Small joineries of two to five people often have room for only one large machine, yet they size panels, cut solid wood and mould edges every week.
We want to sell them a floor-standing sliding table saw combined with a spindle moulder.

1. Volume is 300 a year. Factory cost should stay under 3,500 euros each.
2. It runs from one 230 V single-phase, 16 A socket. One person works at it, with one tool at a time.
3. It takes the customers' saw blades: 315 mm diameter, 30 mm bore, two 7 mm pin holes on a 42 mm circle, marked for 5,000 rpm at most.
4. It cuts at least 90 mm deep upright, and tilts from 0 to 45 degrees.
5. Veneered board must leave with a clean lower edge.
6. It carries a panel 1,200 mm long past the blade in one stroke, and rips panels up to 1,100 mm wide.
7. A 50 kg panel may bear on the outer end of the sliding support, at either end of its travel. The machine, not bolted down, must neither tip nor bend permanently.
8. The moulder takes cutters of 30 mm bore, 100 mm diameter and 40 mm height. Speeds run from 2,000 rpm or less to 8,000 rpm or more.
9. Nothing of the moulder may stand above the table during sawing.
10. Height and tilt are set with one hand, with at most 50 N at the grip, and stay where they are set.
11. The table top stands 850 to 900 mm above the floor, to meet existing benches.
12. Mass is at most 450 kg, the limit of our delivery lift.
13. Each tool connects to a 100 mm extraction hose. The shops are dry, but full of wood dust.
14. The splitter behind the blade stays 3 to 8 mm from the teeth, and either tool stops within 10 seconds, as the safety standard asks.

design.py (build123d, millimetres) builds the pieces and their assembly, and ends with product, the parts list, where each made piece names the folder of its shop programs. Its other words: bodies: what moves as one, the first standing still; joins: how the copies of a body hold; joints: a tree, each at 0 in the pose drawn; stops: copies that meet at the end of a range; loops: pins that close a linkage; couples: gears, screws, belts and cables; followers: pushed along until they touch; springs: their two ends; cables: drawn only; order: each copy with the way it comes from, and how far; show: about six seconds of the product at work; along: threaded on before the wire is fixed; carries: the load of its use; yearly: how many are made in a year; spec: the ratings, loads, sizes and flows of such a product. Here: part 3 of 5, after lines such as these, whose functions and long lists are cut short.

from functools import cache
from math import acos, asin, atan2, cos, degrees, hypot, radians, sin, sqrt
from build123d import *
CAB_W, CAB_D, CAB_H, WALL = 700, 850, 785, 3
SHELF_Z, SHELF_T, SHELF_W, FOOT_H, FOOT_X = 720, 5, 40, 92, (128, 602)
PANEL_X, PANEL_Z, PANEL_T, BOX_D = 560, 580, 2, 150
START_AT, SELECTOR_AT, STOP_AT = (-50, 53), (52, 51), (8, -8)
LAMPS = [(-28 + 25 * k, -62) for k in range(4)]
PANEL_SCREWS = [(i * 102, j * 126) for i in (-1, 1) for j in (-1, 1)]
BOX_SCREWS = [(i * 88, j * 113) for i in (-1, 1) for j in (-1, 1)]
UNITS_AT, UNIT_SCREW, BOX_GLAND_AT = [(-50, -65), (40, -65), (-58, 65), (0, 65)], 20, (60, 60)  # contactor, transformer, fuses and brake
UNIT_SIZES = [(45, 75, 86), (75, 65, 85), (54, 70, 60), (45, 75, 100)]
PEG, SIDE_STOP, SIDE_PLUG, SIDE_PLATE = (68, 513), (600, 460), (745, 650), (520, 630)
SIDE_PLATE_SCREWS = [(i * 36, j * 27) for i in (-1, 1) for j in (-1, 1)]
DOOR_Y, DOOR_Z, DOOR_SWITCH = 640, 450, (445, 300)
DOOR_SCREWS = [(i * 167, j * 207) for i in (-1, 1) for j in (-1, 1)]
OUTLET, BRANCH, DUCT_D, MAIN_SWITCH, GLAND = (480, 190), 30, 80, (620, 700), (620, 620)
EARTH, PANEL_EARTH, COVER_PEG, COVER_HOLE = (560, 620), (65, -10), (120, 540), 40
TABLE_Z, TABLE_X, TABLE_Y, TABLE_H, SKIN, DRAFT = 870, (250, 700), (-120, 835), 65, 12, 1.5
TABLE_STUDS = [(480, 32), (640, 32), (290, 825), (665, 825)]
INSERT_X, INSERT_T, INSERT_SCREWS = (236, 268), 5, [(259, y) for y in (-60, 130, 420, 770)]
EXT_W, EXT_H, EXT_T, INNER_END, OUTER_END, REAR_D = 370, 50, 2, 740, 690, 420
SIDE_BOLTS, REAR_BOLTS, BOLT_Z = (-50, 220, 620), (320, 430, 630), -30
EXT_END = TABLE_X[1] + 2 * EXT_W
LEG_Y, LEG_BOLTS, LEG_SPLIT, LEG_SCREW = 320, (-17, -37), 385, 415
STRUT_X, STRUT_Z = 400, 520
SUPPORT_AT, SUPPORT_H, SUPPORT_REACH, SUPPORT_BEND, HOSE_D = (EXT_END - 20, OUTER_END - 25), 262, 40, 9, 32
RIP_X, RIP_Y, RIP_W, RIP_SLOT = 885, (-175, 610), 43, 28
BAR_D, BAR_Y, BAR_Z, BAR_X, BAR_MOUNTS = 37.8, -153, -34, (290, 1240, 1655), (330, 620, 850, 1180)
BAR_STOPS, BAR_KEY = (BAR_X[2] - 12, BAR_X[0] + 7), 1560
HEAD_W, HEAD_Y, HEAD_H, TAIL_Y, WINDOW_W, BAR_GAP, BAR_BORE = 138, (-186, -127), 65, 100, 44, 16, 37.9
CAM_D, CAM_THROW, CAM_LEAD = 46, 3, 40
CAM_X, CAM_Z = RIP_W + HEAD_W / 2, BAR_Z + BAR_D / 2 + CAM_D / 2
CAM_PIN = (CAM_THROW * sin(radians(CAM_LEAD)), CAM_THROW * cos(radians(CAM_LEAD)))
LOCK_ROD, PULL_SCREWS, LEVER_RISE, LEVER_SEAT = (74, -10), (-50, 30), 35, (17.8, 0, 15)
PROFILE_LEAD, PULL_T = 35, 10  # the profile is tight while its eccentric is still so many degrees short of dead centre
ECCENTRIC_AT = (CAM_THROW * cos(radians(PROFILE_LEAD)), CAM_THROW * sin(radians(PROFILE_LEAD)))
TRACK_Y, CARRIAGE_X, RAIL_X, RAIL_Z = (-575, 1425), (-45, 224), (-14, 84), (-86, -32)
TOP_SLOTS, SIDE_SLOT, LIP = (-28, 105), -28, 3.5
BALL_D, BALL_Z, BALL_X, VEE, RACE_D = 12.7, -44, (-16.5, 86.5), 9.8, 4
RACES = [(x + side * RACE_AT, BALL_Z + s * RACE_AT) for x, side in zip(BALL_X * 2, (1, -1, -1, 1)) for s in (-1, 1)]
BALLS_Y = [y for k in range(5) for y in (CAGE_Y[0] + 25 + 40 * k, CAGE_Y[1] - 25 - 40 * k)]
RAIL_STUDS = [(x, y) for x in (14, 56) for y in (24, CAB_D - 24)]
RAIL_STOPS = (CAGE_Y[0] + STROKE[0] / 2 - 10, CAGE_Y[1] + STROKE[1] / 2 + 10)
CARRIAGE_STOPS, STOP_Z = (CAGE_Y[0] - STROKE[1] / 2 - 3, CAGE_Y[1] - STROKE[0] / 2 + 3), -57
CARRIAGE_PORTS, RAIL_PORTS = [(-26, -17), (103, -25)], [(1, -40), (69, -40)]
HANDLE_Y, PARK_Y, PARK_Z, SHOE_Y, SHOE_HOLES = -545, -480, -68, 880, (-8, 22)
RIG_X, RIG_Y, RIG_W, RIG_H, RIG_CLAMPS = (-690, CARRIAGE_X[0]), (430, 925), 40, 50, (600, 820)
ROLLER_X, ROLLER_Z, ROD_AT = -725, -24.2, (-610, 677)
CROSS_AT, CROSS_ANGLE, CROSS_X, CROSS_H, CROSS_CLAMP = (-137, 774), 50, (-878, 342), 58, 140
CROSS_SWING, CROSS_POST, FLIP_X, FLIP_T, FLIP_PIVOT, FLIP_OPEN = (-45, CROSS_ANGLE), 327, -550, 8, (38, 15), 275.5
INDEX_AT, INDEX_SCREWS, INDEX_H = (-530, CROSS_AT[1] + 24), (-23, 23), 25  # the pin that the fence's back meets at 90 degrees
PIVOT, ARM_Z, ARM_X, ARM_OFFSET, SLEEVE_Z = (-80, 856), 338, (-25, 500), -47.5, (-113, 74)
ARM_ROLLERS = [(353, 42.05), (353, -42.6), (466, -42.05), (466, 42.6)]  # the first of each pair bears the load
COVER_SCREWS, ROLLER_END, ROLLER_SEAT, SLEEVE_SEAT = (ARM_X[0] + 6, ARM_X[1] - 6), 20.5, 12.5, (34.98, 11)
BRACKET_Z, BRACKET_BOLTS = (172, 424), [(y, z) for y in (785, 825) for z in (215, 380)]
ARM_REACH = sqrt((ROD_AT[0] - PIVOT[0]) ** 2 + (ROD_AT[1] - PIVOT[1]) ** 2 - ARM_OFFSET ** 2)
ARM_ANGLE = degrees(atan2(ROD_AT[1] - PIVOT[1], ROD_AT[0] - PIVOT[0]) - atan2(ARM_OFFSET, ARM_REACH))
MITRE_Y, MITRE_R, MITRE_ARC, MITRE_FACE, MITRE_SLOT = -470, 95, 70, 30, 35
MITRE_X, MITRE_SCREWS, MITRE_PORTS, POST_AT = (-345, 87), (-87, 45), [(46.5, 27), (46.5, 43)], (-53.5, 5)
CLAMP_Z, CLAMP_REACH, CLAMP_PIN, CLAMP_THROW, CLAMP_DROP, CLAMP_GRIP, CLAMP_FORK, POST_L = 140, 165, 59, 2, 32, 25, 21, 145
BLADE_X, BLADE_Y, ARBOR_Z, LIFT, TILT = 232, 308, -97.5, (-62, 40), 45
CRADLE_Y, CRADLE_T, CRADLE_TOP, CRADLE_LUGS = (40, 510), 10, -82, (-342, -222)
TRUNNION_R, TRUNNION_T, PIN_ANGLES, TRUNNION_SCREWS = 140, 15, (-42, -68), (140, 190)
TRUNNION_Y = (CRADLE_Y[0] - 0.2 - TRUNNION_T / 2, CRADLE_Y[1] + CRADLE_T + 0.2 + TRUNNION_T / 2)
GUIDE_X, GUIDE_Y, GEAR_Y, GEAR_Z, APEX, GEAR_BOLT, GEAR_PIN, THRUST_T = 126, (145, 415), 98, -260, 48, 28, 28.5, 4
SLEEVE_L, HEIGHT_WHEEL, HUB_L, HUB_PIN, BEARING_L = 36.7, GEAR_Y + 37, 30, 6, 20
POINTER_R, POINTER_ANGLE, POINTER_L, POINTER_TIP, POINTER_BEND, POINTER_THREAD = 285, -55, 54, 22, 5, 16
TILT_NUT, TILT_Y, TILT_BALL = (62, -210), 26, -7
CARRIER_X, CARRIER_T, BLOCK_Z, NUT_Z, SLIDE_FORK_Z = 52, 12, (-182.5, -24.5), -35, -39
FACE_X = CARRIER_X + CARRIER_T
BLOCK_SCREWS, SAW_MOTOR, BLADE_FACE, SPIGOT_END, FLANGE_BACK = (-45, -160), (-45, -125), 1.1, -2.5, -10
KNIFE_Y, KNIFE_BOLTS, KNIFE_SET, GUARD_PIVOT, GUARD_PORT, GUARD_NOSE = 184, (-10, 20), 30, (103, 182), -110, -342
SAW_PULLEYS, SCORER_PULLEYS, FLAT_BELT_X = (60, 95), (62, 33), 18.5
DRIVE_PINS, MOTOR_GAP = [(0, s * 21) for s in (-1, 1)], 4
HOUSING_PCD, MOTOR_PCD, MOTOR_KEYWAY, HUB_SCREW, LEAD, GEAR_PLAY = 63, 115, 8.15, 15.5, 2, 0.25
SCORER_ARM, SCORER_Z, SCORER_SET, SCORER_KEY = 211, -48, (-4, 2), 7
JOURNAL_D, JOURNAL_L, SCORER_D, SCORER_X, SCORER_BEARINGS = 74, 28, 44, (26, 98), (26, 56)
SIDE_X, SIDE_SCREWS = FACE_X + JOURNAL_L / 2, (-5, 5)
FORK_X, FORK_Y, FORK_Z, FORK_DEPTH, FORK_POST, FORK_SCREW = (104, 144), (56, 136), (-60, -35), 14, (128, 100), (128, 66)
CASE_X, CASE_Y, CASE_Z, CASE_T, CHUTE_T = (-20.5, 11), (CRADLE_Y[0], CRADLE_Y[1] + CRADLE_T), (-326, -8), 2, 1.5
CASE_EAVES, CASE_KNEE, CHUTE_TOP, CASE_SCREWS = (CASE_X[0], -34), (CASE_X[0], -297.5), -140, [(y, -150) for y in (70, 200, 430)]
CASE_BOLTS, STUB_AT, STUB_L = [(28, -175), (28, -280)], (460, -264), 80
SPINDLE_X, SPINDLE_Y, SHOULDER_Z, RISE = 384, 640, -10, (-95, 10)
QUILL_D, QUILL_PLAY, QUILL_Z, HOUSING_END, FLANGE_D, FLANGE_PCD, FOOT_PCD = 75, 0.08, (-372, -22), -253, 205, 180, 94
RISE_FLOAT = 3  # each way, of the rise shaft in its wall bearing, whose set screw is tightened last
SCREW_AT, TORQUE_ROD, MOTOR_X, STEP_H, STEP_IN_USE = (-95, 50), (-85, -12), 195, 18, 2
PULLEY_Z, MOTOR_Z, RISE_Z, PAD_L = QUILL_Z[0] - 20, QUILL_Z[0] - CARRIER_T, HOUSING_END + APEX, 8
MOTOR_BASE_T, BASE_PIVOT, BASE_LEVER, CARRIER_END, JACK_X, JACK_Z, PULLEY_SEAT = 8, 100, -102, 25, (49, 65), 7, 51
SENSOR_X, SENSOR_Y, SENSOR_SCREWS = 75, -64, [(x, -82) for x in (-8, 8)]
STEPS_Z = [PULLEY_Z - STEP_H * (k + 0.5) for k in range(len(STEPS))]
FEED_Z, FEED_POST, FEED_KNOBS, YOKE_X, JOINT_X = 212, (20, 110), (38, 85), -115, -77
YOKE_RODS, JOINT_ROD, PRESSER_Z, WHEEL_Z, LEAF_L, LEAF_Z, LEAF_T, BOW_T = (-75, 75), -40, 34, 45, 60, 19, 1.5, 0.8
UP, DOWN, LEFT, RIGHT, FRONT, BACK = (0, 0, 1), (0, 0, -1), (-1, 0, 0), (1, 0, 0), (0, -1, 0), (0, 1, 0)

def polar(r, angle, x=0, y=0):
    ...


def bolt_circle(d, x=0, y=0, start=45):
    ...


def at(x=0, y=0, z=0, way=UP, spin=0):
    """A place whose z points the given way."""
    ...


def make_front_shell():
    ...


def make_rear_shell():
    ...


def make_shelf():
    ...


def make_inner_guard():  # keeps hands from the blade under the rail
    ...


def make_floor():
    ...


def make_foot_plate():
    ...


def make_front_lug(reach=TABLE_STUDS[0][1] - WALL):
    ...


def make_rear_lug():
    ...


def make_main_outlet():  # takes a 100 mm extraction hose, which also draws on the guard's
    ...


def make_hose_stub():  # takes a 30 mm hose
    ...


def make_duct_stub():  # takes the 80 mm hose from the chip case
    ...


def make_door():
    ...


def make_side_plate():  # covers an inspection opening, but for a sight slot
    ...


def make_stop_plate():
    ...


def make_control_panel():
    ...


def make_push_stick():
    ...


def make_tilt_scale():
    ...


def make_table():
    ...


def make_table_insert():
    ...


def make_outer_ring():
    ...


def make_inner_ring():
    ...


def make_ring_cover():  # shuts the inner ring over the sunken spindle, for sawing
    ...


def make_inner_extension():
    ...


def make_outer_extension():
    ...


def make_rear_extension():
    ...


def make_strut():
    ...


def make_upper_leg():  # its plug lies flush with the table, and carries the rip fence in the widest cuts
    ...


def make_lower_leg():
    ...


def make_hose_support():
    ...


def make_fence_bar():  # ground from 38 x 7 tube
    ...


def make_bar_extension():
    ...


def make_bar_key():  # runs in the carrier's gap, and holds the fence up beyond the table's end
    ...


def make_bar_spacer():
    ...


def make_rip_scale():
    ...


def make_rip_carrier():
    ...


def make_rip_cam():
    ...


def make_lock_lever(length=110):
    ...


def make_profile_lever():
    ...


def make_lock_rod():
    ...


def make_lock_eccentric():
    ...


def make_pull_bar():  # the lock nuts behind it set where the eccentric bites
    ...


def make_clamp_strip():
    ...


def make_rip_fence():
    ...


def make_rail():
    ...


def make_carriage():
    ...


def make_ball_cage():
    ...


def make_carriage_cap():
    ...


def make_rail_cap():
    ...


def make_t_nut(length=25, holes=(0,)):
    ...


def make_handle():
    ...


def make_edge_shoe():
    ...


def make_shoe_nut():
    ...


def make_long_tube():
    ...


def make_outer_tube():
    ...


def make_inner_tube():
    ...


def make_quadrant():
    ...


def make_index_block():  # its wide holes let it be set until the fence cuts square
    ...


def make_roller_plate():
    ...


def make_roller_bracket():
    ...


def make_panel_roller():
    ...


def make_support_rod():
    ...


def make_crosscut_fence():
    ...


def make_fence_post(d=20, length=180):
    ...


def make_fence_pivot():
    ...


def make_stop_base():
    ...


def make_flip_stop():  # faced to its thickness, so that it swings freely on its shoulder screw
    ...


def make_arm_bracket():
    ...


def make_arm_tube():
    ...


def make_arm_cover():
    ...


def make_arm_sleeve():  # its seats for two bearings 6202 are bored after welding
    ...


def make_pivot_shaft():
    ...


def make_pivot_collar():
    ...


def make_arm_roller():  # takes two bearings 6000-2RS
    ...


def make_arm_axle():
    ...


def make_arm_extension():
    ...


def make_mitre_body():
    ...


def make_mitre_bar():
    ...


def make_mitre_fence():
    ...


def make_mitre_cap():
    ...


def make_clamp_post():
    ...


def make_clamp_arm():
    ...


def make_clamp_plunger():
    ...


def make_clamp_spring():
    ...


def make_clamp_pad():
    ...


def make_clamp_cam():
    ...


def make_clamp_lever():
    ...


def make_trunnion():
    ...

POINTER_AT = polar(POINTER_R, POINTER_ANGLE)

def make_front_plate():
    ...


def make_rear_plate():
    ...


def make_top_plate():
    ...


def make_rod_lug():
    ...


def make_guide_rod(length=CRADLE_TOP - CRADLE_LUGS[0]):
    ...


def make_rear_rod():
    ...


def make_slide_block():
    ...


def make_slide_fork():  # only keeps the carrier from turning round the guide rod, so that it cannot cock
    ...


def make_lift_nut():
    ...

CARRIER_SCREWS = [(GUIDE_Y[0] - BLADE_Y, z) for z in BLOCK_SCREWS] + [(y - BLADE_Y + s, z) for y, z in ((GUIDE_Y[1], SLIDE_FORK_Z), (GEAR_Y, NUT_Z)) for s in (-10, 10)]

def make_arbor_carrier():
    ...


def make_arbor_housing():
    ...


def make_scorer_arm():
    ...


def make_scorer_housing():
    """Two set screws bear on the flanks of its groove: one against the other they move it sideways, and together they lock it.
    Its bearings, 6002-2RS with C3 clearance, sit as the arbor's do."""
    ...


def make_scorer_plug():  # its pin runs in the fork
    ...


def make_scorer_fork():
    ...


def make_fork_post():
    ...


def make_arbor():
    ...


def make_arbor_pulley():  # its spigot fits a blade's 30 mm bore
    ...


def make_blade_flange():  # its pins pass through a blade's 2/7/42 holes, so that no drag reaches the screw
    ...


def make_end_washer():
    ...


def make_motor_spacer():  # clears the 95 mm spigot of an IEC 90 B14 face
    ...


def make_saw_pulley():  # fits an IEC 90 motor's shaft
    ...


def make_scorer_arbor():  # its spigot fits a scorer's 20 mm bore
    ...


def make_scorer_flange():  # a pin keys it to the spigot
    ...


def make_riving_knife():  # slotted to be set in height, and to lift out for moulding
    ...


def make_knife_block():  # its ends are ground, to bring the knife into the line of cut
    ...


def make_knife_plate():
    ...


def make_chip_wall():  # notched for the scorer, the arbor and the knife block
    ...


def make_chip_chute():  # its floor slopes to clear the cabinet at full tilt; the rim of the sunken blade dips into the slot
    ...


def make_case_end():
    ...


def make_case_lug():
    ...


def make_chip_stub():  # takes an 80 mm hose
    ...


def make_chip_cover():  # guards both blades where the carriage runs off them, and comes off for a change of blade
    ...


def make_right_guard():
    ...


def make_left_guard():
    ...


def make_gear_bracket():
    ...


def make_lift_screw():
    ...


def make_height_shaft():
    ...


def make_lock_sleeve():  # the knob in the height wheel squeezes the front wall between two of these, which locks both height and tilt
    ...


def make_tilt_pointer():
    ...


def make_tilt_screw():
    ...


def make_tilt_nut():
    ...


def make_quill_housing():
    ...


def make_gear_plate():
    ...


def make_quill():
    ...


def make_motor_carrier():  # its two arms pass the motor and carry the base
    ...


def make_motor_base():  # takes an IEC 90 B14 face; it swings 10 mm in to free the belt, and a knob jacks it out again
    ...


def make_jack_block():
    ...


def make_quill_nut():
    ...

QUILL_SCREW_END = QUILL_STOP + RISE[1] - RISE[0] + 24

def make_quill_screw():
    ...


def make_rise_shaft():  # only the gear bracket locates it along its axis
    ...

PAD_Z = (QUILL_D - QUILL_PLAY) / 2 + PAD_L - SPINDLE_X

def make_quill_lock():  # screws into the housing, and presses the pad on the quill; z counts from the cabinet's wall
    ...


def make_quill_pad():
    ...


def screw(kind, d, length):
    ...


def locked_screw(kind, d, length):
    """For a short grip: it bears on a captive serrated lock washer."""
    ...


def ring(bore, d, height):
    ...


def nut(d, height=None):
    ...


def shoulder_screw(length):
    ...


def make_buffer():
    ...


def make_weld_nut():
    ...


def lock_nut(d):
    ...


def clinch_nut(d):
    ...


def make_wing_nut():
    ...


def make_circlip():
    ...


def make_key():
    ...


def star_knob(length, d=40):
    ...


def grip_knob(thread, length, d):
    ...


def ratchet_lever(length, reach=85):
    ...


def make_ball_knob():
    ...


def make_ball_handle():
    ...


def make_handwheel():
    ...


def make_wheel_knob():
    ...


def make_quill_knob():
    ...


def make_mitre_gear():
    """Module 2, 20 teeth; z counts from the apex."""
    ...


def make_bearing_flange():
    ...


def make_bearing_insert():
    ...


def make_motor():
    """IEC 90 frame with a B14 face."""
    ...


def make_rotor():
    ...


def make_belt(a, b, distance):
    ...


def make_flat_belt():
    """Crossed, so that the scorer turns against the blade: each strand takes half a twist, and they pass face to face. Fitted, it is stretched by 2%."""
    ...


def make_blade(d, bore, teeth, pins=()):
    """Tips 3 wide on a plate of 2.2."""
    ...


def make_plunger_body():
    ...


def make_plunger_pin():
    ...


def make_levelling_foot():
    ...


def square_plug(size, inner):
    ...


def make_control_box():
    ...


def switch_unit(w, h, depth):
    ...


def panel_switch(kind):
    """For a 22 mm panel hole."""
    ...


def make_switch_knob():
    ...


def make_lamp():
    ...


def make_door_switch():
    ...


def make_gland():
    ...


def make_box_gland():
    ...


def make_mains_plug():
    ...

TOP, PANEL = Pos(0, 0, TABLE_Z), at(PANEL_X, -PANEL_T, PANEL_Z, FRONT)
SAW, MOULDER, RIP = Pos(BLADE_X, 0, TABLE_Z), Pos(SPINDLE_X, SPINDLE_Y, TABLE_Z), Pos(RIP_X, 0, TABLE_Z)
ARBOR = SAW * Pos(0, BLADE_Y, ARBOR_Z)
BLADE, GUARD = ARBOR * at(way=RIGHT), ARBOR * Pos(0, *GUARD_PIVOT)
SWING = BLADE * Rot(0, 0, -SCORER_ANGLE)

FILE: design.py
SCORING, FORK_ADJUSTER, STUB = SWING * Pos(-SCORER_ARM, 0), SAW * Pos(*FORK_SCREW, CRADLE_TOP), SAW * Pos(CASE_X[1], *STUB_AT) * Rot(0, 135, 0) * Rot(0, 0, 180)
MOTOR_BASE, SENSORS = MOULDER * Pos(MOTOR_X, 0, MOTOR_Z), [MOULDER * at(SENSOR_X, SENSOR_Y - WALL, z, FRONT) for z in STEPS_Z]
MOTORS = [ARBOR * at(FACE_X + MOTOR_GAP, *SAW_MOTOR, LEFT), MOTOR_BASE * at(way=DOWN, spin=45)]
DRIVES = [SAW * Pos(GUIDE_X, GEAR_Y, GEAR_Z), MOULDER * at(*SCREW_AT, RISE_Z, DOWN)]
INPUTS, SCREWS = [drive * at(way=FRONT) for drive in DRIVES], [drive * Rot(0, 0, 9) for drive in DRIVES]
TILT_SHAFT, RISE_SHAFT, LOCK_SHAFT = (TILT_Y, TABLE_Z + TILT_NUT[1]), (SPINDLE_X + SCREW_AT[0], TABLE_Z + RISE_Z), (SPINDLE_Y, TABLE_Z + RISE_Z)
FLANGES = [at(0, *TILT_SHAFT, LEFT), at(RISE_SHAFT[0], CAB_D, RISE_SHAFT[1], BACK), at(0, *LOCK_SHAFT, LEFT)]
TILTER, LOCKER = FLANGES[0] * Rot(0, 0, 220), FLANGES[2]
WHEELS = [INPUTS[0] * Pos(0, 0, HEIGHT_WHEEL), TILTER * Pos(0, 0, BEARING_L), FLANGES[1] * Pos(0, 0, BEARING_L + RISE_FLOAT), LOCKER * Pos(0, 0, BEARING_L + 1)]
MITRE = Pos(TOP_SLOTS[1], MITRE_Y, TABLE_Z)

CLAMP = MITRE * Pos(*POST_AT, CLAMP_Z)
CLAMP_CAM = CLAMP * at(0, CLAMP_REACH, CLAMP_PIN - CLAMP_THROW, RIGHT)
CLAMP_LEVER = CLAMP_CAM * Rot(0, 0, -CLAMP_DROP) * at(20, 0, 0, RIGHT)
PLUNGER = CLAMP * Pos(0, CLAMP_REACH, CLAMP_PIN - CLAMP_THROW - 20)
CROSS = Pos(*CROSS_AT, TABLE_Z) * Rot(0, 0, CROSS_ANGLE)

FLIP, INDEX = CROSS * Pos(FLIP_X, 0, CROSS_H), TOP * Pos(*INDEX_AT, -6 - INDEX_H)
ARM = Pos(*PIVOT, ARM_Z) * Rot(0, 0, ARM_ANGLE)
SHOE = TOP * Pos(TOP_SLOTS[1], SHOE_Y, 0)
BAR, RIP_CAM = TOP * at(0, BAR_Y, BAR_Z, RIGHT), RIP * at(CAM_X, BAR_Y, CAM_Z, RIGHT)
FEEDER, WHEEL_ROD = MOULDER * Pos(0, 0, FEED_Z), MOULDER * at(JOINT_X, JOINT_ROD, WHEEL_Z, spin=90)
WHEEL_AXLE = WHEEL_ROD * at(LEAF_L, -8, 0, FRONT)
REAR_SWITCH, BOX_GLAND = at(MAIN_SWITCH[0], CAB_D, MAIN_SWITCH[1], BACK), PANEL * at(*BOX_GLAND_AT, -BOX_D - PANEL_T, DOWN)
SIDES = (-1, 1)
SHOP = Rot(0, 0, 90)  # the machine is drawn with its operator at -y, and set down in the shop's frame with that end at +x

if __name__ == "__main__":
    cap, bolt, sunk, pan, grub = [lambda d, length, kind=kind: screw(kind, d, length) for kind in ("ISO4762", "ISO4017", "ISO10642", "ISO7045", "ISO4026")]
    locked_cap, locked_bolt, locked_pan = [lambda d, length, kind=kind: locked_screw(kind, d, length) for kind in ("ISO4762", "ISO4017", "ISO7045")]
    tapping, t_nut, end_washer = screw("TAPPING", 4.2, 13), make_t_nut(), make_end_washer()
    large_bearings = [BLADE * Pos(0, 0, FACE_X + z) for z in (0, 60)] + [MOULDER * Pos(0, 0, z) for z in (QUILL_Z[0], QUILL_Z[1] - 15)]
    scorer_bearings = [SCORING * Pos(0, 0, z) for z in SCORER_BEARINGS]
    arm_bearings = [ARM * Pos(0, 0, z) for z in (SLEEVE_Z[0], SLEEVE_Z[1] - 11)]
    panel_switches = [PANEL * Pos(*q) for q in (START_AT, SELECTOR_AT, STOP_AT)]
    side_stop, units = at(0, *SIDE_STOP, LEFT), [PANEL * Pos(*q, 1 - BOX_D) * switch_unit(*size) for q, size in zip(UNITS_AT, UNIT_SIZES)]
    shaft_ends = [MOULDER * at(z=QUILL_Z[0] - 92, way=DOWN), SCREWS[1] * Pos(0, 0, QUILL_SCREW_END), MOTORS[1] * Pos(0, 0, PULLEY_SEAT)]
    blade_screw, arm_rollers = BLADE * at(z=FLANGE_BACK, way=DOWN), [ARM * at(x, ARM_OFFSET, z, FRONT) for x, z in ARM_ROLLERS]
    roller_bearings = [place * Pos(0, 0, z) for place in arm_rollers for z in (-ROLLER_END, ROLLER_SEAT)]
    pegs, pull_x = [at(PEG[0], 0, PEG[1], FRONT), at(COVER_PEG[0], CAB_D, COVER_PEG[1], BACK)], LOCK_ROD[0] + ECCENTRIC_AT[0] + 18
    door, door_switch, side_plate = at(CAB_W, DOOR_Y, DOOR_Z, RIGHT), at(CAB_W - WALL, *DOOR_SWITCH, RIGHT), at(0, *SIDE_PLATE, LEFT)
    leg, lock_rod = Pos(EXT_END + 20, LEG_Y, 0), RIP * Pos(*LOCK_ROD, HEAD_H)
    feeder_rods = [MOULDER * Pos(YOKE_X, y, PRESSER_Z) for y in YOKE_RODS] + [WHEEL_ROD]
    assembly = Compound(children=[
        Location() * make_front_shell(),  # Front shell-1
        Location() * make_rear_shell(),  # Rear shell-1
        Pos(0, 0, SHELF_Z - SHELF_T) * make_shelf(),  # Shelf-1
        Pos(SHELF_W - WALL, 0, SHELF_Z) * make_inner_guard(),  # Inner guard-1
        Pos(0, 0, FOOT_H) * make_floor(),  # Floor-1
        *[Pos(x, y, 0) * make_foot_plate() for x in (FOOT_X[0] - WALL / 2, FOOT_X[1] + WALL / 2) for y in (WALL, CAB_D - WALL - 80)],  # Foot plate
        *[Pos(*q, CAB_H) * make_front_lug() for q in TABLE_STUDS[:2]],  # Front lug
        *[at(*q, CAB_H, spin=180) * make_rear_lug() for q in TABLE_STUDS[2:]],  # Rear lug
        at(OUTLET[0], CAB_D, OUTLET[1], BACK) * make_main_outlet(),  # Main outlet-1
        at(OUTLET[0] + 45, CAB_D + BRANCH, OUTLET[1], RIGHT) * make_hose_stub(),  # Hose stub-1
        at(OUTLET[0], CAB_D - WALL, OUTLET[1], FRONT) * make_duct_stub(),  # Duct stub-1
        door * make_door(),  # Door-1
        *[door * Pos(*q, PANEL_T) * grip_knob(5, 10, 22) for q in DOOR_SCREWS],  # Door screw
        *[door * at(*q, -WALL, DOWN) * make_weld_nut() for q in DOOR_SCREWS],  # Door nut
        at(0, *SIDE_PLUG, LEFT) * square_plug(40, 34),  # Side plug-1
        side_plate * make_side_plate(),  # Side plate-1
        *[side_plate * Pos(*q, PANEL_T) * locked_pan(4, 8) for q in SIDE_PLATE_SCREWS],  # Side plate screw
        side_stop * make_stop_plate(),  # Stop plate-1
        *[place * Pos(0, 0, 12) * pan(6, 20) for place in pegs],  # Peg
        *[place * at(z=-WALL, way=DOWN) * nut(6) for place in pegs],  # Peg nut
        at(PEG[0], -1, PEG[1], FRONT, -0.5) * make_push_stick(),  # Push stick-1
        pegs[1] * Pos(0, COVER_HOLE + 4, 1) * make_ring_cover(),  # Ring cover-1
        SAW * at(way=FRONT) * make_tilt_scale(),  # Tilt scale-1

        PANEL * Pos(0, 0, -PANEL_T) * make_control_panel(),  # Control panel-1
        *[PANEL * Pos(*q) * pan(5, 10) for q in PANEL_SCREWS],  # Panel screw
        *[PANEL * at(*q, -PANEL_T - WALL, DOWN) * make_weld_nut() for q in PANEL_SCREWS],  # Panel nut
        PANEL * at(*PANEL_EARTH, -PANEL_T, DOWN) * ring(0, 5, 12),  # Earth stud-1
        PANEL * at(*PANEL_EARTH, -PANEL_T, DOWN) * nut(5),  # Earth stud nut-1
        PANEL * Pos(0, 0, -PANEL_T) * make_control_box(),  # Control box-1
        *[PANEL * Pos(*q) * tapping for q in BOX_SCREWS],  # Box screw
        BOX_GLAND * make_box_gland(),  # Box gland-1
        BOX_GLAND * Pos(0, 0, -9) * ring(32, 42, 6),  # Box gland nut-1
        units[0],  # Contactor-1
        units[1],  # Transformer-1
        units[2],  # Fuse holder-1
        units[3],  # Motor brake-1
        *[PANEL * at(x, y + s * UNIT_SCREW, -BOX_D - PANEL_T, DOWN) * pan(4, 10) for x, y in UNITS_AT for s in SIDES],  # Unit screw
        panel_switches[0] * panel_switch("start"),  # Start switch-1
        panel_switches[1] * panel_switch("rotary"),  # Selector-1
        panel_switches[1] * make_switch_knob(),  # Selector knob-1
        *[place * panel_switch("stop") for place in (panel_switches[2], side_stop * Pos(0, 0, PANEL_T))],  # Emergency stop
        REAR_SWITCH * panel_switch("rotary"),  # Main switch-1
        REAR_SWITCH * make_switch_knob(),  # Main switch knob-1
        *[place * Pos(0, 0, -PANEL_T - 5) * ring(22, 30, 5) for place in panel_switches],  # Switch nut
        *[place * Pos(0, 0, -WALL - 5) * ring(22, 30, 5) for place in (side_stop, REAR_SWITCH)],  # Wall nut
        *[PANEL * Pos(*q) * make_lamp() for q in LAMPS],  # Speed lamp
        *[PANEL * Pos(*q, -PANEL_T - 4) * nut(8, 4) for q in LAMPS],  # Lamp nut
        door_switch * make_door_switch(),  # Door switch-1
        *[door_switch * Pos(0, y, WALL) * pan(4, 10) for y in (-9, 9)],  # Switch screw
        at(GLAND[0], CAB_D, GLAND[1], BACK) * make_gland(),  # Gland-1
        at(GLAND[0], CAB_D - WALL, GLAND[1], FRONT) * ring(16, 22, 5),  # Gland nut-1
        at(EARTH[0], CAB_D, EARTH[1], BACK) * pan(6, 16),  # Earth screw-1
        at(EARTH[0], CAB_D - WALL, EARTH[1], FRONT) * nut(6),  # Earth nut-1
        at(GLAND[0] - 150, CAB_D + 250, 26, LEFT) * make_mains_plug(),  # Mains plug-1

        TOP * make_table(),  # Table-1
        *[TOP * Pos(*q, 17 - TABLE_H) * screw("ROD", 10, 60) for q in TABLE_STUDS],  # Table stud
        *[Pos(*q, z) * nut(10) for z in (TABLE_Z - TABLE_H - 8.4, CAB_H) for q in TABLE_STUDS],  # Levelling nut
        *[at(*q, CAB_H - 8, DOWN) * nut(10) for q in TABLE_STUDS],  # Table nut
        TOP * make_table_insert(),  # Table insert-1
        *[TOP * Pos(*q) * sunk(5, 12) for q in INSERT_SCREWS],  # Insert screw
        MOULDER * make_outer_ring(),  # Outer ring-1
        MOULDER * make_inner_ring(),  # Inner ring-1
        TOP * Pos(TABLE_X[1], TABLE_Y[0]) * make_inner_extension(),  # Inner extension-1
        TOP * Pos(EXT_END - EXT_W, TABLE_Y[0]) * make_outer_extension(),  # Outer extension-1
        TOP * Pos(TABLE_X[0], TABLE_Y[1]) * make_rear_extension(),  # Rear extension-1
        *[TOP * at(TABLE_X[1] + EXT_T, y, BOLT_Z, RIGHT) * locked_bolt(8, 16) for y in SIDE_BOLTS],  # Side bolt
        *[TOP * at(EXT_END - EXT_W + EXT_T, y, BOLT_Z, RIGHT) * locked_bolt(8, 16) for y in SIDE_BOLTS],  # Joint bolt
        *[TOP * at(EXT_END - EXT_W - EXT_T, y, BOLT_Z, LEFT) * nut(8) for y in SIDE_BOLTS],  # Joint nut
        *[TOP * at(x, TABLE_Y[1] + EXT_T, BOLT_Z, BACK) * locked_bolt(8, 16) for x in REAR_BOLTS],  # Rear bolt
        Pos(STRUT_X, CAB_D, STRUT_Z) * make_strut(),  # Strut-1
        *[at(STRUT_X, y, z, BACK) * bolt(8, 20) for y, z in ((CAB_D + 5, STRUT_Z), (TABLE_Y[1] + REAR_D, TABLE_Z + BOLT_Z))],  # Strut bolt
        *[at(STRUT_X, y, z, FRONT) * nut(8) for y, z in ((CAB_D - WALL, STRUT_Z), (TABLE_Y[1] + REAR_D - EXT_T - 5, TABLE_Z + BOLT_Z))],  # Strut nut
        leg * make_upper_leg(),  # Upper leg-1
        leg * Pos(0, 0, TABLE_Z - 3) * square_plug(40, 34),  # Leg plug-1
        leg * Pos(0, 0.5) * make_lower_leg(),  # Lower leg-1
        leg * Pos(0, 0.5) * make_levelling_foot(),  # Levelling foot-1
        leg * at(0, -20, LEG_SCREW, FRONT) * cap(8, 50),  # Leg screw-1
        leg * at(0, 20, LEG_SCREW, BACK) * nut(8),  # Leg screw nut-1
        *[leg * at(20, 0, TABLE_Z + z, RIGHT) * bolt(8, 55) for z in LEG_BOLTS],  # Leg bolt
        *[leg * at(-20 - EXT_T, 0, TABLE_Z + z, LEFT) * nut(8) for z in LEG_BOLTS],  # Leg nut
        TOP * Pos(*SUPPORT_AT) * make_hose_support(),  # Hose support-1
        *[TOP * Pos(*SUPPORT_AT, z) * nut(6) for z in (0, -EXT_T - 5.2)],  # Support nut

        BAR * Pos(0, 0, BAR_X[0]) * make_fence_bar(),  # Fence bar-1
        BAR * Pos(0, 0, BAR_X[1]) * make_bar_extension(),  # Bar extension-1
        TOP * at(BAR_X[1] - 20, BAR_Y, BAR_Z - 17.485, DOWN) * grub(6, 5),  # Bar set screw-1
        *[TOP * at(x, BAR_Y, BAR_Z - BAR_D / 2, DOWN) * cap(6, 8) for x in BAR_STOPS],  # Bar stop
        TOP * at(BAR_KEY, BAR_Y + BAR_D / 2, BAR_Z, BACK) * make_bar_key(),  # Bar key-1
        *[TOP * at(x, TABLE_Y[0], BAR_Z, FRONT) * make_bar_spacer() for x in BAR_MOUNTS],  # Bar spacer
        *[TOP * at(x, TABLE_Y[0] + 9, BAR_Z, BACK) * cap(8, 30) for x in BAR_MOUNTS[:2]],  # Bar screw
        *[TOP * at(x, TABLE_Y[0] + EXT_T, BAR_Z, BACK) * cap(8, 25) for x in BAR_MOUNTS[2:]],  # Outer bar screw
        SAW * at(0, TABLE_Y[0], 0, FRONT) * make_rip_scale(),  # Rip scale-1
        RIP * make_rip_carrier(),  # Rip carrier-1
        RIP_CAM * make_rip_cam(),  # Rip cam-1
        RIP * at(RIP_W + 10, BAR_Y + CAM_PIN[0], CAM_Z + CAM_PIN[1], RIGHT) * ring(0, 10, 100),  # Cam pin-1
        RIP_CAM * at(-CAM_D / 2, 0, 0, LEFT) * make_lock_lever(),  # Lock lever-1
        lock_rod * make_lock_rod(),  # Lock rod-1
        lock_rod * Pos(LEVER_SEAT) * Rot(0, 90 - LEVER_RISE, 0) * make_profile_lever(),  # Profile lever-1
        lock_rod * Pos(*ECCENTRIC_AT, -SKIN - 0.2) * make_lock_eccentric(),  # Lock eccentric-1
        lock_rod * at(0, -16, -SKIN - 24.2, BACK) * ring(0, 5, 32),  # Eccentric pin-1
        RIP * Pos(pull_x, 0, RIP_SLOT) * make_pull_bar(),  # Pull bar-1
        RIP * Pos(RIP_W - LIP, 0, RIP_SLOT) * make_clamp_strip(),  # Clamp strip-1
        *[RIP * at(RIP_W - LIP - 6, y, RIP_SLOT, LEFT) * sunk(6, 80) for y in PULL_SCREWS],  # Pull screw
        *[RIP * at(pull_x + PULL_T, y, RIP_SLOT, RIGHT) * lock_nut(6) for y in PULL_SCREWS],  # Pull nut
        RIP * make_rip_fence(),  # Rip fence-1

        TOP * make_rail(),  # Rail-1
        *[TOP * Pos(*q, RAIL_Z[0] + 11) * screw("ROD", 10, 95) for q in RAIL_STUDS],  # Rail stud
        *[Pos(*q, z) * nut(10) for z in (TABLE_Z + RAIL_Z[0] - 8.4, SHELF_Z) for q in RAIL_STUDS],  # Rail nut
        *[at(*q, SHELF_Z - SHELF_T, DOWN) * nut(10) for q in RAIL_STUDS],  # Shelf nut
        *[TOP * Pos(20, y, RAIL_Z[1]) * make_buffer() for y in RAIL_STOPS],  # Rail stop
        *[TOP * Pos(0, y + s, 0) * make_rail_cap() for y, s in zip(TRACK_Y, SIDES)],  # Rail cap
        *[TOP * at(x, y + 2 * s, z, (0, s, 0)) * tapping for y, s in zip(TRACK_Y, SIDES) for x, z in RAIL_PORTS],  # Rail screw
        *[TOP * at(x, TRACK_Y[0], z, BACK) * ring(0, RACE_D, TRACK_Y[1] - TRACK_Y[0]) for x, z in RACES],  # Wire race
        TOP * make_ball_cage(),  # Ball cage-1
        *[TOP * Pos(x, y, BALL_Z) * Sphere(BALL_D / 2) for x in BALL_X for y in BALLS_Y],  # Ball
        TOP * make_carriage(),  # Carriage-1
        *[TOP * at(CARRIAGE_X[0], y, STOP_Z, LEFT) * sunk(6, 30) for y in CARRIAGE_STOPS],  # Carriage stop
        *[TOP * Pos(0, y + s, 0) * make_carriage_cap() for y, s in zip(TRACK_Y, SIDES)],  # Carriage cap
        *[TOP * at(x, y + 2 * s, z, (0, s, 0)) * tapping for y, s in zip(TRACK_Y, SIDES) for x, z in CARRIAGE_PORTS],  # Carriage screw
        TOP * at(CARRIAGE_X[0], PARK_Y, PARK_Z, LEFT) * make_plunger_body(),  # Park body-1
        TOP * at(CARRIAGE_X[0], PARK_Y, PARK_Z, LEFT) * make_plunger_pin(),  # Park pin-1
        *[TOP * at(CARRIAGE_X[0], y, SIDE_SLOT, LEFT) * t_nut for y in (HANDLE_Y, *RIG_CLAMPS)],  # Side nut
        TOP * at(CARRIAGE_X[0], HANDLE_Y, SIDE_SLOT, LEFT) * make_handle(),  # Handle-1
        SHOE * make_edge_shoe(),  # Edge shoe-1
        SHOE * Rot(0, 0, 90) * make_shoe_nut(),  # Shoe nut-1
        SHOE * at(0, SHOE_HOLES[0], 3, spin=180) * ratchet_lever(12),  # Shoe lever-1
        SHOE * Pos(0, SHOE_HOLES[1], 3) * cap(8, 12),  # Shoe screw-1

        *[TOP * Pos(0, y) * make_long_tube() for y in (RIG_Y[0], RIG_Y[1] - RIG_W)],  # Long tube
        TOP * Pos(RIG_X[1], 0) * make_inner_tube(),  # Inner tube-1

        TOP * Pos(RIG_X[0] + RIG_W, 0) * make_outer_tube(),  # Outer tube-1
        TOP * Pos(*CROSS_AT) * make_quadrant(),  # Quadrant-1
        INDEX * make_index_block(),  # Index block-1
        *[TOP * Pos(INDEX_AT[0] + x, INDEX_AT[1]) * sunk(6, 40) for x in INDEX_SCREWS],  # Index screw
        *[INDEX * at(x, way=DOWN) * ring(6.4, 18, 1.6) for x in INDEX_SCREWS],  # Index washer
        *[INDEX * at(x, 0, -1.6, DOWN) * nut(6) for x in INDEX_SCREWS],  # Index nut
        INDEX * at(way=DOWN) * make_plunger_body(),  # Index body-1
        INDEX * at(way=DOWN) * make_plunger_pin(),  # Index pin-1
        TOP * Pos(0, 0, -RIG_H) * make_roller_plate(),  # Roller plate-1
        *[TOP * at(ROLLER_X, y, ROLLER_Z, FRONT) * make_roller_bracket() for y in (RIG_Y[0] + 6, RIG_Y[1])],  # Roller bracket
        TOP * at(ROLLER_X, RIG_Y[0] + 6.5, ROLLER_Z, BACK) * make_panel_roller(),  # Panel roller-1
        *[TOP * at(ROLLER_X, y - 6.5 * s, ROLLER_Z, (0, s, 0)) * shoulder_screw(8) for y, s in zip(RIG_Y, SIDES)],  # Roller axle
        *[TOP * at(RIG_X[1] - RIG_W, y, SIDE_SLOT, LEFT, a) * ratchet_lever(50) for y, a in zip(RIG_CLAMPS, (180, 90))],  # Outrigger lever
        Pos(*ROD_AT, ARM_Z) * make_support_rod(),  # Support rod-1
        TOP * Pos(*ROD_AT, -RIG_H) * nut(16),  # Rod top nut-1
        *[Pos(*ROD_AT, ARM_Z + z) * nut(16, 8) for z in (25, 33, -33.2, -41.2)],  # Rod nut
        CROSS * make_crosscut_fence(),  # Crosscut fence-1
        *[CROSS * at(x, 0, 0, DOWN) * t_nut for x in (0, -CROSS_CLAMP)],  # Lower fence nut
        *[CROSS * Pos(x, 0, CROSS_H) * t_nut for x in (CROSS_POST, FLIP_X + 20)],  # Upper fence nut
        CROSS * at(way=DOWN) * make_fence_pivot(),  # Fence pivot-1
        CROSS * at(-CROSS_CLAMP, 0, -6, DOWN) * ratchet_lever(16, 65),  # Fence lever-1
        CROSS * Pos(CROSS_POST, 0, CROSS_H) * make_fence_post(),  # Fence post-1
        FLIP * make_stop_base(),  # Stop base-1
        FLIP * at(20, 0, 25, spin=100) * ratchet_lever(35, 65),  # Stop lever-1
        FLIP * Pos(-0.1, 0) * make_flip_stop(),  # Flip stop-1
        FLIP * at(0, *FLIP_PIVOT, LEFT) * shoulder_screw(FLIP_T),  # Flip screw-1

        Location() * make_arm_bracket(),  # Arm bracket-1
        *[at(-8, *q, LEFT) * bolt(8, 20) for q in BRACKET_BOLTS],  # Bracket bolt
        *[at(WALL, *q, RIGHT) * nut(8) for q in BRACKET_BOLTS],  # Bracket nut
        ARM * make_pivot_shaft(),  # Pivot shaft-1
        Pos(*PIVOT, BRACKET_Z[1]) * bolt(8, 20),  # Pivot bolt-1
        Pos(*PIVOT, BRACKET_Z[0] + 8) * make_pivot_collar(),  # Pivot collar-1
        *[at(PIVOT[0] + 32.5 * way[0], PIVOT[1] + 32.5 * way[1], BRACKET_Z[0] + 36, way) * bolt(6, 25) for way in (LEFT, RIGHT, FRONT, BACK)],  # Collar screw
        at(*PIVOT, BRACKET_Z[0] - 36, DOWN) * bolt(8, 60),  # Jack screw-1
        at(*PIVOT, BRACKET_Z[0], DOWN) * nut(8),  # Jack nut-1
        *[place * ring(15, 21.4, 11) for place in arm_bearings],  # Arm inner race
        *[place * ring(21.6, 35, 11) for place in arm_bearings],  # Arm outer race
        ARM * make_arm_sleeve(),  # Arm sleeve-1
        ARM * Pos(0, ARM_OFFSET) * make_arm_tube(),  # Arm tube-1
        *[ARM * at(x, ARM_OFFSET, 0, way) * make_arm_cover() for x, way in zip(ARM_X, (LEFT, RIGHT))],  # Arm cover
        *[ARM * at(x, ARM_OFFSET - 25, 0, FRONT) * pan(4, 8) for x in COVER_SCREWS],  # Cover screw
        *[place * make_arm_roller() for place in arm_rollers],  # Arm roller
        *[place * make_arm_axle() for place in arm_rollers],  # Arm axle
        *[place * ring(10, 15.1, 8) for place in roller_bearings],  # Roller inner race
        *[place * ring(15.3, 26, 8) for place in roller_bearings],  # Roller outer race
        *[place * at(0, 0, 25 * s, (0, 0, s)) * sunk(6, 16) for s in SIDES for place in arm_rollers],  # Axle screw
        ARM * Pos(ARM_REACH, ARM_OFFSET) * make_arm_extension(),  # Arm extension-1

        MITRE * Rot(0, 0, 90) * make_mitre_bar(),  # Mitre bar-1
        MITRE * make_mitre_body(),  # Mitre body-1
        MITRE * Pos(0, 0, 40) * star_knob(50, 48),  # Mitre knob-1
        MITRE * at(0, -MITRE_ARC, 15, spin=180) * ratchet_lever(25, 100),  # Mitre lever-1
        MITRE * make_mitre_fence(),  # Mitre fence-1
        *[MITRE * at(x, MITRE_FACE, MITRE_SLOT, FRONT) * t_nut for x in MITRE_SCREWS],  # Mitre nut
        *[MITRE * at(x, MITRE_FACE - 15, MITRE_SLOT, FRONT) * cap(8, 25) for x in MITRE_SCREWS],  # Mitre screw
        *[MITRE * Pos(x + 1.5 * s, 0) * make_mitre_cap() for x, s in zip(MITRE_X, SIDES)],  # Mitre cap
        *[MITRE * at(x + 3 * s, *q, (s, 0, 0)) * tapping for x, s in zip(MITRE_X, SIDES) for q in MITRE_PORTS],  # Mitre cap screw
        MITRE * Pos(*POST_AT, 50) * make_clamp_post(),  # Clamp post-1
        CLAMP * make_clamp_arm(),  # Clamp arm-1
        CLAMP * at(0, -25.975, 17, FRONT, -90) * ratchet_lever(16, 65),  # Post lever-1
        CLAMP * at(-18, CLAMP_GRIP, 17, LEFT) * make_ball_handle(),  # Ball handle-1
        CLAMP * at(-17.5, CLAMP_REACH, CLAMP_PIN, RIGHT) * ring(0, 8, 35),  # Clamp pin-1
        PLUNGER * make_clamp_plunger(),  # Clamp plunger-1
        PLUNGER * Pos(0, 0, -27) * make_clamp_spring(),  # Clamp spring-1
        PLUNGER * Pos(0, 0, -104) * make_clamp_pad(),  # Clamp pad-1
        CLAMP_CAM * make_clamp_cam(),  # Clamp cam-1
        CLAMP_LEVER * make_clamp_lever(),  # Clamp lever-1
        CLAMP_LEVER * Pos(0, 0, 100) * make_ball_knob(),  # Ball knob-1

        *[SAW * Pos(0, y) * make_trunnion() for y in TRUNNION_Y],  # Trunnion
        *[SAW * at(x, y, -TABLE_H - 25, DOWN) * cap(8, 40) for x in TRUNNION_SCREWS for y in TRUNNION_Y],  # Trunnion screw
        SAW * Pos(0, CRADLE_Y[0]) * make_front_plate(),  # Front plate-1
        SAW * Pos(0, CRADLE_Y[1]) * make_rear_plate(),  # Rear plate-1
        SAW * Pos(0, 0, CRADLE_TOP) * make_top_plate(),  # Top plate-1
        *[SAW * at(GUIDE_X, y, z, spin=a) * make_rod_lug() for y, z, a in zip(GUIDE_Y, CRADLE_LUGS, (0, 180))],  # Rod lug
        *[SAW * at(x, y, z, BACK) * ring(0, 12, 24) for y in (CRADLE_Y[0] + CRADLE_T - 24, CRADLE_Y[1]) for x, z in (polar(TRUNNION_R, a) for a in PIN_ANGLES)],  # Trunnion pin
        SAW * Pos(GUIDE_X, GUIDE_Y[0], CRADLE_LUGS[0]) * make_guide_rod(),  # Guide rod-1
        SAW * Pos(GUIDE_X, GUIDE_Y[1], CRADLE_LUGS[1]) * make_rear_rod(),  # Rear rod-1
        *[SAW * at(GUIDE_X, y, z, way) * bolt(8, 25) for y, lug in zip(GUIDE_Y, CRADLE_LUGS) for z, way in ((CRADLE_TOP + 10, UP), (lug - 10, DOWN))],  # Rod bolt
        *[drive * Pos(0, -APEX, APEX) * Rot(-90, 0, 0) * make_gear_bracket() for drive in DRIVES],  # Gear bracket
        *[INPUTS[0] * Pos(s * GEAR_BOLT, 0, APEX + 10) * cap(8, 20) for s in SIDES],  # Saw gear bolt
        *[DRIVES[1] * Pos(s * GEAR_BOLT, 0, APEX + 10) * cap(8, 20) for s in SIDES],  # Moulder gear bolt
        *[place * Pos(0, 0, APEX - 10) * ring(12, 16, 10) for place in SCREWS + INPUTS],  # Bush
        *[place * ring(12, 26, THRUST_T) for place in [shaft * Pos(0, 0, APEX - 10 - THRUST_T) for shaft in SCREWS + INPUTS] + [SCREWS[0] * Pos(0, 0, APEX)]],  # Thrust bearing
        *[place * make_mitre_gear() for place in SCREWS + INPUTS],  # Mitre gear
        *[place * at(-15, 0, GEAR_PIN, RIGHT) * ring(0, 4, 30) for place in SCREWS + INPUTS],  # Gear pin
        SCREWS[0] * make_lift_screw(),  # Lift screw-1
        INPUTS[0] * make_height_shaft(),  # Height shaft-1
        *[INPUTS[0] * at(z=z, way=way) * make_lock_sleeve() for z, way in ((GEAR_Y - WALL - 0.2, DOWN), (GEAR_Y + 0.2, UP))],  # Lock sleeve
        *[place * make_handwheel() for place in WHEELS[:3]],  # Handwheel
        WHEELS[0] * Pos(0, 0, HUB_L) * make_wheel_knob(),  # Wheel knob-1
        WHEELS[3] * make_quill_knob(),  # Quill knob-1
        *[place * at(-14, 0, HUB_PIN, RIGHT) * ring(0, 4, 28) for place in WHEELS],  # Wheel pin
        TILTER * make_tilt_screw(),  # Tilt screw-1
        SAW * at(TILT_NUT[0], TILT_Y, TILT_NUT[1], BACK) * make_tilt_nut(),  # Tilt nut-1
        SAW * at(TILT_NUT[0], CRADLE_Y[0] + CRADLE_T + 0.15, TILT_NUT[1], BACK) * make_circlip(),  # Tilt clip-1
        SAW * at(POINTER_AT[0], CRADLE_Y[0] + 8, POINTER_AT[1], FRONT, POINTER_ANGLE) * make_tilt_pointer(),  # Tilt pointer-1
        SAW * at(POINTER_AT[0], CRADLE_Y[0], POINTER_AT[1], FRONT) * nut(4),  # Pointer nut-1
        *[place * make_bearing_flange() for place in FLANGES],  # Bearing flange
        *[place * make_bearing_insert() for place in FLANGES],  # Bearing insert
        *[place * at(9.98, 0, 16.5, RIGHT) * grub(4, 4) for place in FLANGES[:2]],  # Insert set screw
        *[place * Pos(0, 24 * s, 5.5) * cap(6, 16) for place in FLANGES for s in SIDES],  # Flange screw
        *[place * at(0, 24 * s, -WALL, DOWN) * clinch_nut(6) for place in FLANGES for s in SIDES],  # Flange nut
        ARBOR * Pos(CARRIER_X, 0) * make_arbor_carrier(),  # Arbor carrier-1
        ARBOR * Pos(0, GUIDE_Y[0] - BLADE_Y) * make_slide_block(),  # Slide block-1
        ARBOR * Pos(0, GUIDE_Y[1] - BLADE_Y, SLIDE_FORK_Z) * make_slide_fork(),  # Slide fork-1
        ARBOR * Pos(0, GEAR_Y - BLADE_Y, NUT_Z) * make_lift_nut(),  # Lift nut-1
        *[ARBOR * at(CARRIER_X, *q, LEFT) * cap(8, 25) for q in CARRIER_SCREWS],  # Carrier screw
        BLADE * Pos(0, 0, FACE_X) * make_arbor_housing(),  # Arbor housing-1
        *[ARBOR * at(CARRIER_X, *q, LEFT) * cap(6, 25) for q in bolt_circle(HOUSING_PCD)],  # Housing screw
        SWING * Pos(0, 0, FACE_X) * make_scorer_arm(),  # Scorer arm-1
        BLADE * Pos(0, 0, FACE_X + JOURNAL_L) * ring(74.5, 84, 1),  # Journal spring-1
        SCORING * make_scorer_housing(),  # Scorer housing-1
        SCORING * make_scorer_plug(),  # Scorer plug-1
        *[SCORING * at(0, 32.74, SIDE_X + s, BACK) * grub(6, 12) for s in SIDE_SCREWS],  # Scorer screw
        SAW * make_scorer_fork(),  # Scorer fork-1
        SAW * Pos(*FORK_POST, CRADLE_TOP) * make_fork_post(),  # Fork post-1
        SAW * Pos(*FORK_SCREW, FORK_Z[1] + SCORER_SET[1]) * cap(8, 60),  # Fork screw-1
        *[FORK_ADJUSTER * Pos(0, 0, z) * nut(8, 4) for z in (10, 14)],  # Fork nut
        FORK_ADJUSTER * Pos(0, 0, -0.5) * ring(8.4, 16, 0.5),  # Fork washer-1
        FORK_ADJUSTER * at(z=-0.5, way=DOWN) * lock_nut(8),  # Fork lock nut-1
        *[place * ring(25, 33.6, 15) for place in large_bearings],  # Inner race
        *[place * ring(33.8, 52, 15) for place in large_bearings],  # Outer race
        *[place * ring(15, 20.4, 9) for place in scorer_bearings],  # Scorer inner race
        *[place * ring(20.6, 32, 9) for place in scorer_bearings],  # Scorer outer race
        *[place * Pos(0, 0, -1) * ring(44, 51.5, 1) for place in large_bearings[1::2]],  # Bearing spring
        scorer_bearings[1] * Pos(0, 0, -1) * ring(26, 31.5, 1),  # Scorer spring-1
        BLADE * make_arbor(),  # Arbor-1
        *[place * make_key() for place in (BLADE * Pos(0, 0, 8), MOULDER * Pos(0, 0, QUILL_Z[0] - 60))],  # Key
        BLADE * make_arbor_pulley(),  # Arbor pulley-1
        BLADE * make_blade(315, 30, 36, DRIVE_PINS),  # Saw blade-1
        BLADE * make_blade_flange(),  # Blade flange-1
        *[BLADE * Pos(*q, -BLADE_FACE - 7) * ring(0, 6, 16) for q in DRIVE_PINS],  # Drive pin
        blade_screw * Pos(0, 0, 0.8) * bolt(8, 25),  # Blade screw-1
        *[place * end_washer for place in shaft_ends],  # End washer
        *[place * ring(8.4, 13, 0.8) for place in [end * Pos(0, 0, 4) for end in shaft_ends] + [blade_screw]],  # Lock washer
        *[place * Pos(0, 0, 4.8) * cap(8, 20) for place in shaft_ends],  # End screw
        SCORING * make_scorer_arbor(),  # Scorer arbor-1
        SCORING * at(way=DOWN) * make_blade(100, 20, 12),  # Scorer blade-1
        SCORING * make_scorer_flange(),  # Scorer flange-1
        SCORING * Pos(0, SCORER_KEY, FLANGE_BACK + 2) * ring(0, 3, 10),  # Scorer pin-1
        SCORING * at(z=FLANGE_BACK + 2, way=DOWN) * locked_cap(8, 16),  # Scorer bolt-1
        scorer_bearings[1] * Pos(0, 0, 9) * ring(10.5, 20, 2),  # Scorer washer-1
        scorer_bearings[1] * Pos(0, 0, 11) * lock_nut(10),  # Scorer nut-1
        MOTORS[0] * Pos(0, 0, MOTOR_GAP) * make_motor_spacer(),  # Motor spacer-1
        *[place * make_motor() for place in MOTORS],  # Motor
        *[place * make_rotor() for place in MOTORS],  # Rotor
        *[MOTORS[0] * Pos(*q, MOTOR_GAP + CARRIER_T) * bolt(8, 30) for q in bolt_circle(MOTOR_PCD)],  # Motor screw
        MOTORS[0] * Pos(0, 0, MOTOR_GAP) * make_saw_pulley(),  # Saw pulley-1
        MOTORS[0] * at(0, -24, MOTOR_GAP + HUB_SCREW, FRONT) * grub(6, 12),  # Pulley screw-1

        BLADE * at(z=33, spin=degrees(atan2(SAW_MOTOR[1], SAW_MOTOR[0]))) * make_belt(*SAW_PULLEYS, hypot(*SAW_MOTOR)),  # Saw belt-1
        SWING * at(z=FLAT_BELT_X, spin=180) * make_flat_belt(),  # Scorer belt-1
        ARBOR * make_knife_block(),  # Knife block-1
        ARBOR * make_riving_knife(),  # Riving knife-1
        ARBOR * Pos(-1.25, 0) * make_knife_plate(),  # Knife plate-1
        *[ARBOR * at(-6.25, KNIFE_Y, z, LEFT) * bolt(8, 80) for z in KNIFE_BOLTS],  # Knife bolt
        ARBOR * at(FACE_X + LIP + 6, KNIFE_Y, KNIFE_BOLTS[0] - SHOE_HOLES[0], RIGHT, 90) * make_shoe_nut(),  # Knife nut-1
        SAW * make_chip_wall(),  # Chip wall-1
        SAW * make_chip_chute(),  # Chip chute-1
        *[SAW * Pos(0, y) * make_case_end() for y in (CASE_Y[0], CASE_Y[1] - CASE_T)],  # Case end
        *[SAW * Pos(0, y) * make_case_lug() for y in (CASE_Y[0] - WALL, CASE_Y[1])],  # Case lug
        *[SAW * at(x, y + s * WALL, z, (0, s, 0)) * locked_bolt(6, 12) for y, s in zip(CASE_Y, SIDES) for x, z in CASE_BOLTS],  # Case bolt
        STUB * make_chip_stub(),  # Chip stub-1
        SAW * make_chip_cover(),  # Chip cover-1
        *[SAW * at(CASE_X[0] + CHUTE_T, *q, RIGHT) * clinch_nut(5) for q in CASE_SCREWS],  # Case nut
        *[SAW * at(CASE_X[0] - CHUTE_T, *q, LEFT) * locked_cap(5, 8) for q in CASE_SCREWS],  # Case screw
        GUARD * at(way=RIGHT) * make_right_guard(),  # Right guard-1
        GUARD * at(way=RIGHT) * make_left_guard(),  # Left guard-1
        *[GUARD * at(18 * s, way=(s, 0, 0)) * ring(6.4, 18, 1.6) for s in SIDES],  # Guard washer
        GUARD * at(-19.6, way=LEFT) * bolt(6, 50),  # Guard bolt-1
        GUARD * at(19.6, way=RIGHT) * make_wing_nut(),  # Guard nut-1

        MOULDER * make_quill_housing(),  # Quill housing-1
        *[MOULDER * at(*q, -TABLE_H - 15, DOWN) * cap(8, 30) for q in bolt_circle(FLANGE_PCD, start=0)],  # Moulder screw
        MOULDER * Pos(0, 0, HOUSING_END) * make_gear_plate(),  # Gear plate-1
        *[MOULDER * at(*q, HOUSING_END - 10, DOWN) * cap(8, 25) for q in bolt_circle(FOOT_PCD)],  # Gear plate screw
        MOULDER * at(*TORQUE_ROD, HOUSING_END - 10, DOWN) * make_guide_rod(),  # Guide rod-2
        MOULDER * Pos(*TORQUE_ROD, HOUSING_END) * bolt(8, 25),  # Rod bolt-5
        SCREWS[1] * make_quill_screw(),  # Quill screw-1
        INPUTS[1] * make_rise_shaft(),  # Rise shaft-1
        LOCKER * make_quill_lock(),  # Quill lock-1
        LOCKER * Pos(0, 0, PAD_Z) * make_quill_pad(),  # Quill pad-1
        MOULDER * Pos(0, 0, QUILL_Z[0]) * make_quill(),  # Quill-1
        MOULDER * Pos(0, 0, QUILL_Z[0]) * make_motor_carrier(),  # Motor carrier-1
        *[MOULDER * at(*q, QUILL_Z[0] - CARRIER_T, DOWN) * cap(6, 25) for q in bolt_circle(HOUSING_PCD)],  # Quill bolt
        MOULDER * Pos(*SCREW_AT, QUILL_Z[0]) * make_quill_nut(),  # Quill nut-1
        MOTOR_BASE * make_motor_base(),  # Motor base-1
        MOTOR_BASE * Pos(0, BASE_LEVER) * make_jack_block(),  # Jack block-1
        *[MOTORS[1] * Pos(*q, MOTOR_BASE_T) * bolt(8, 20) for q in bolt_circle(MOTOR_PCD)],  # Base screw
        MOTOR_BASE * at(0, BASE_PIVOT, -MOTOR_BASE_T, DOWN) * bolt(10, 35),  # Base bolt-1
        MOTOR_BASE * Pos(0, BASE_PIVOT, CARRIER_T) * lock_nut(10),  # Base nut-1
        MOTOR_BASE * at(0, BASE_LEVER, CARRIER_T, spin=-30) * ratchet_lever(20, 65),  # Base lever-1
        MOTOR_BASE * at(CARRIER_END + 50, BASE_LEVER, JACK_Z, RIGHT) * star_knob(50, 48),  # Belt knob-1
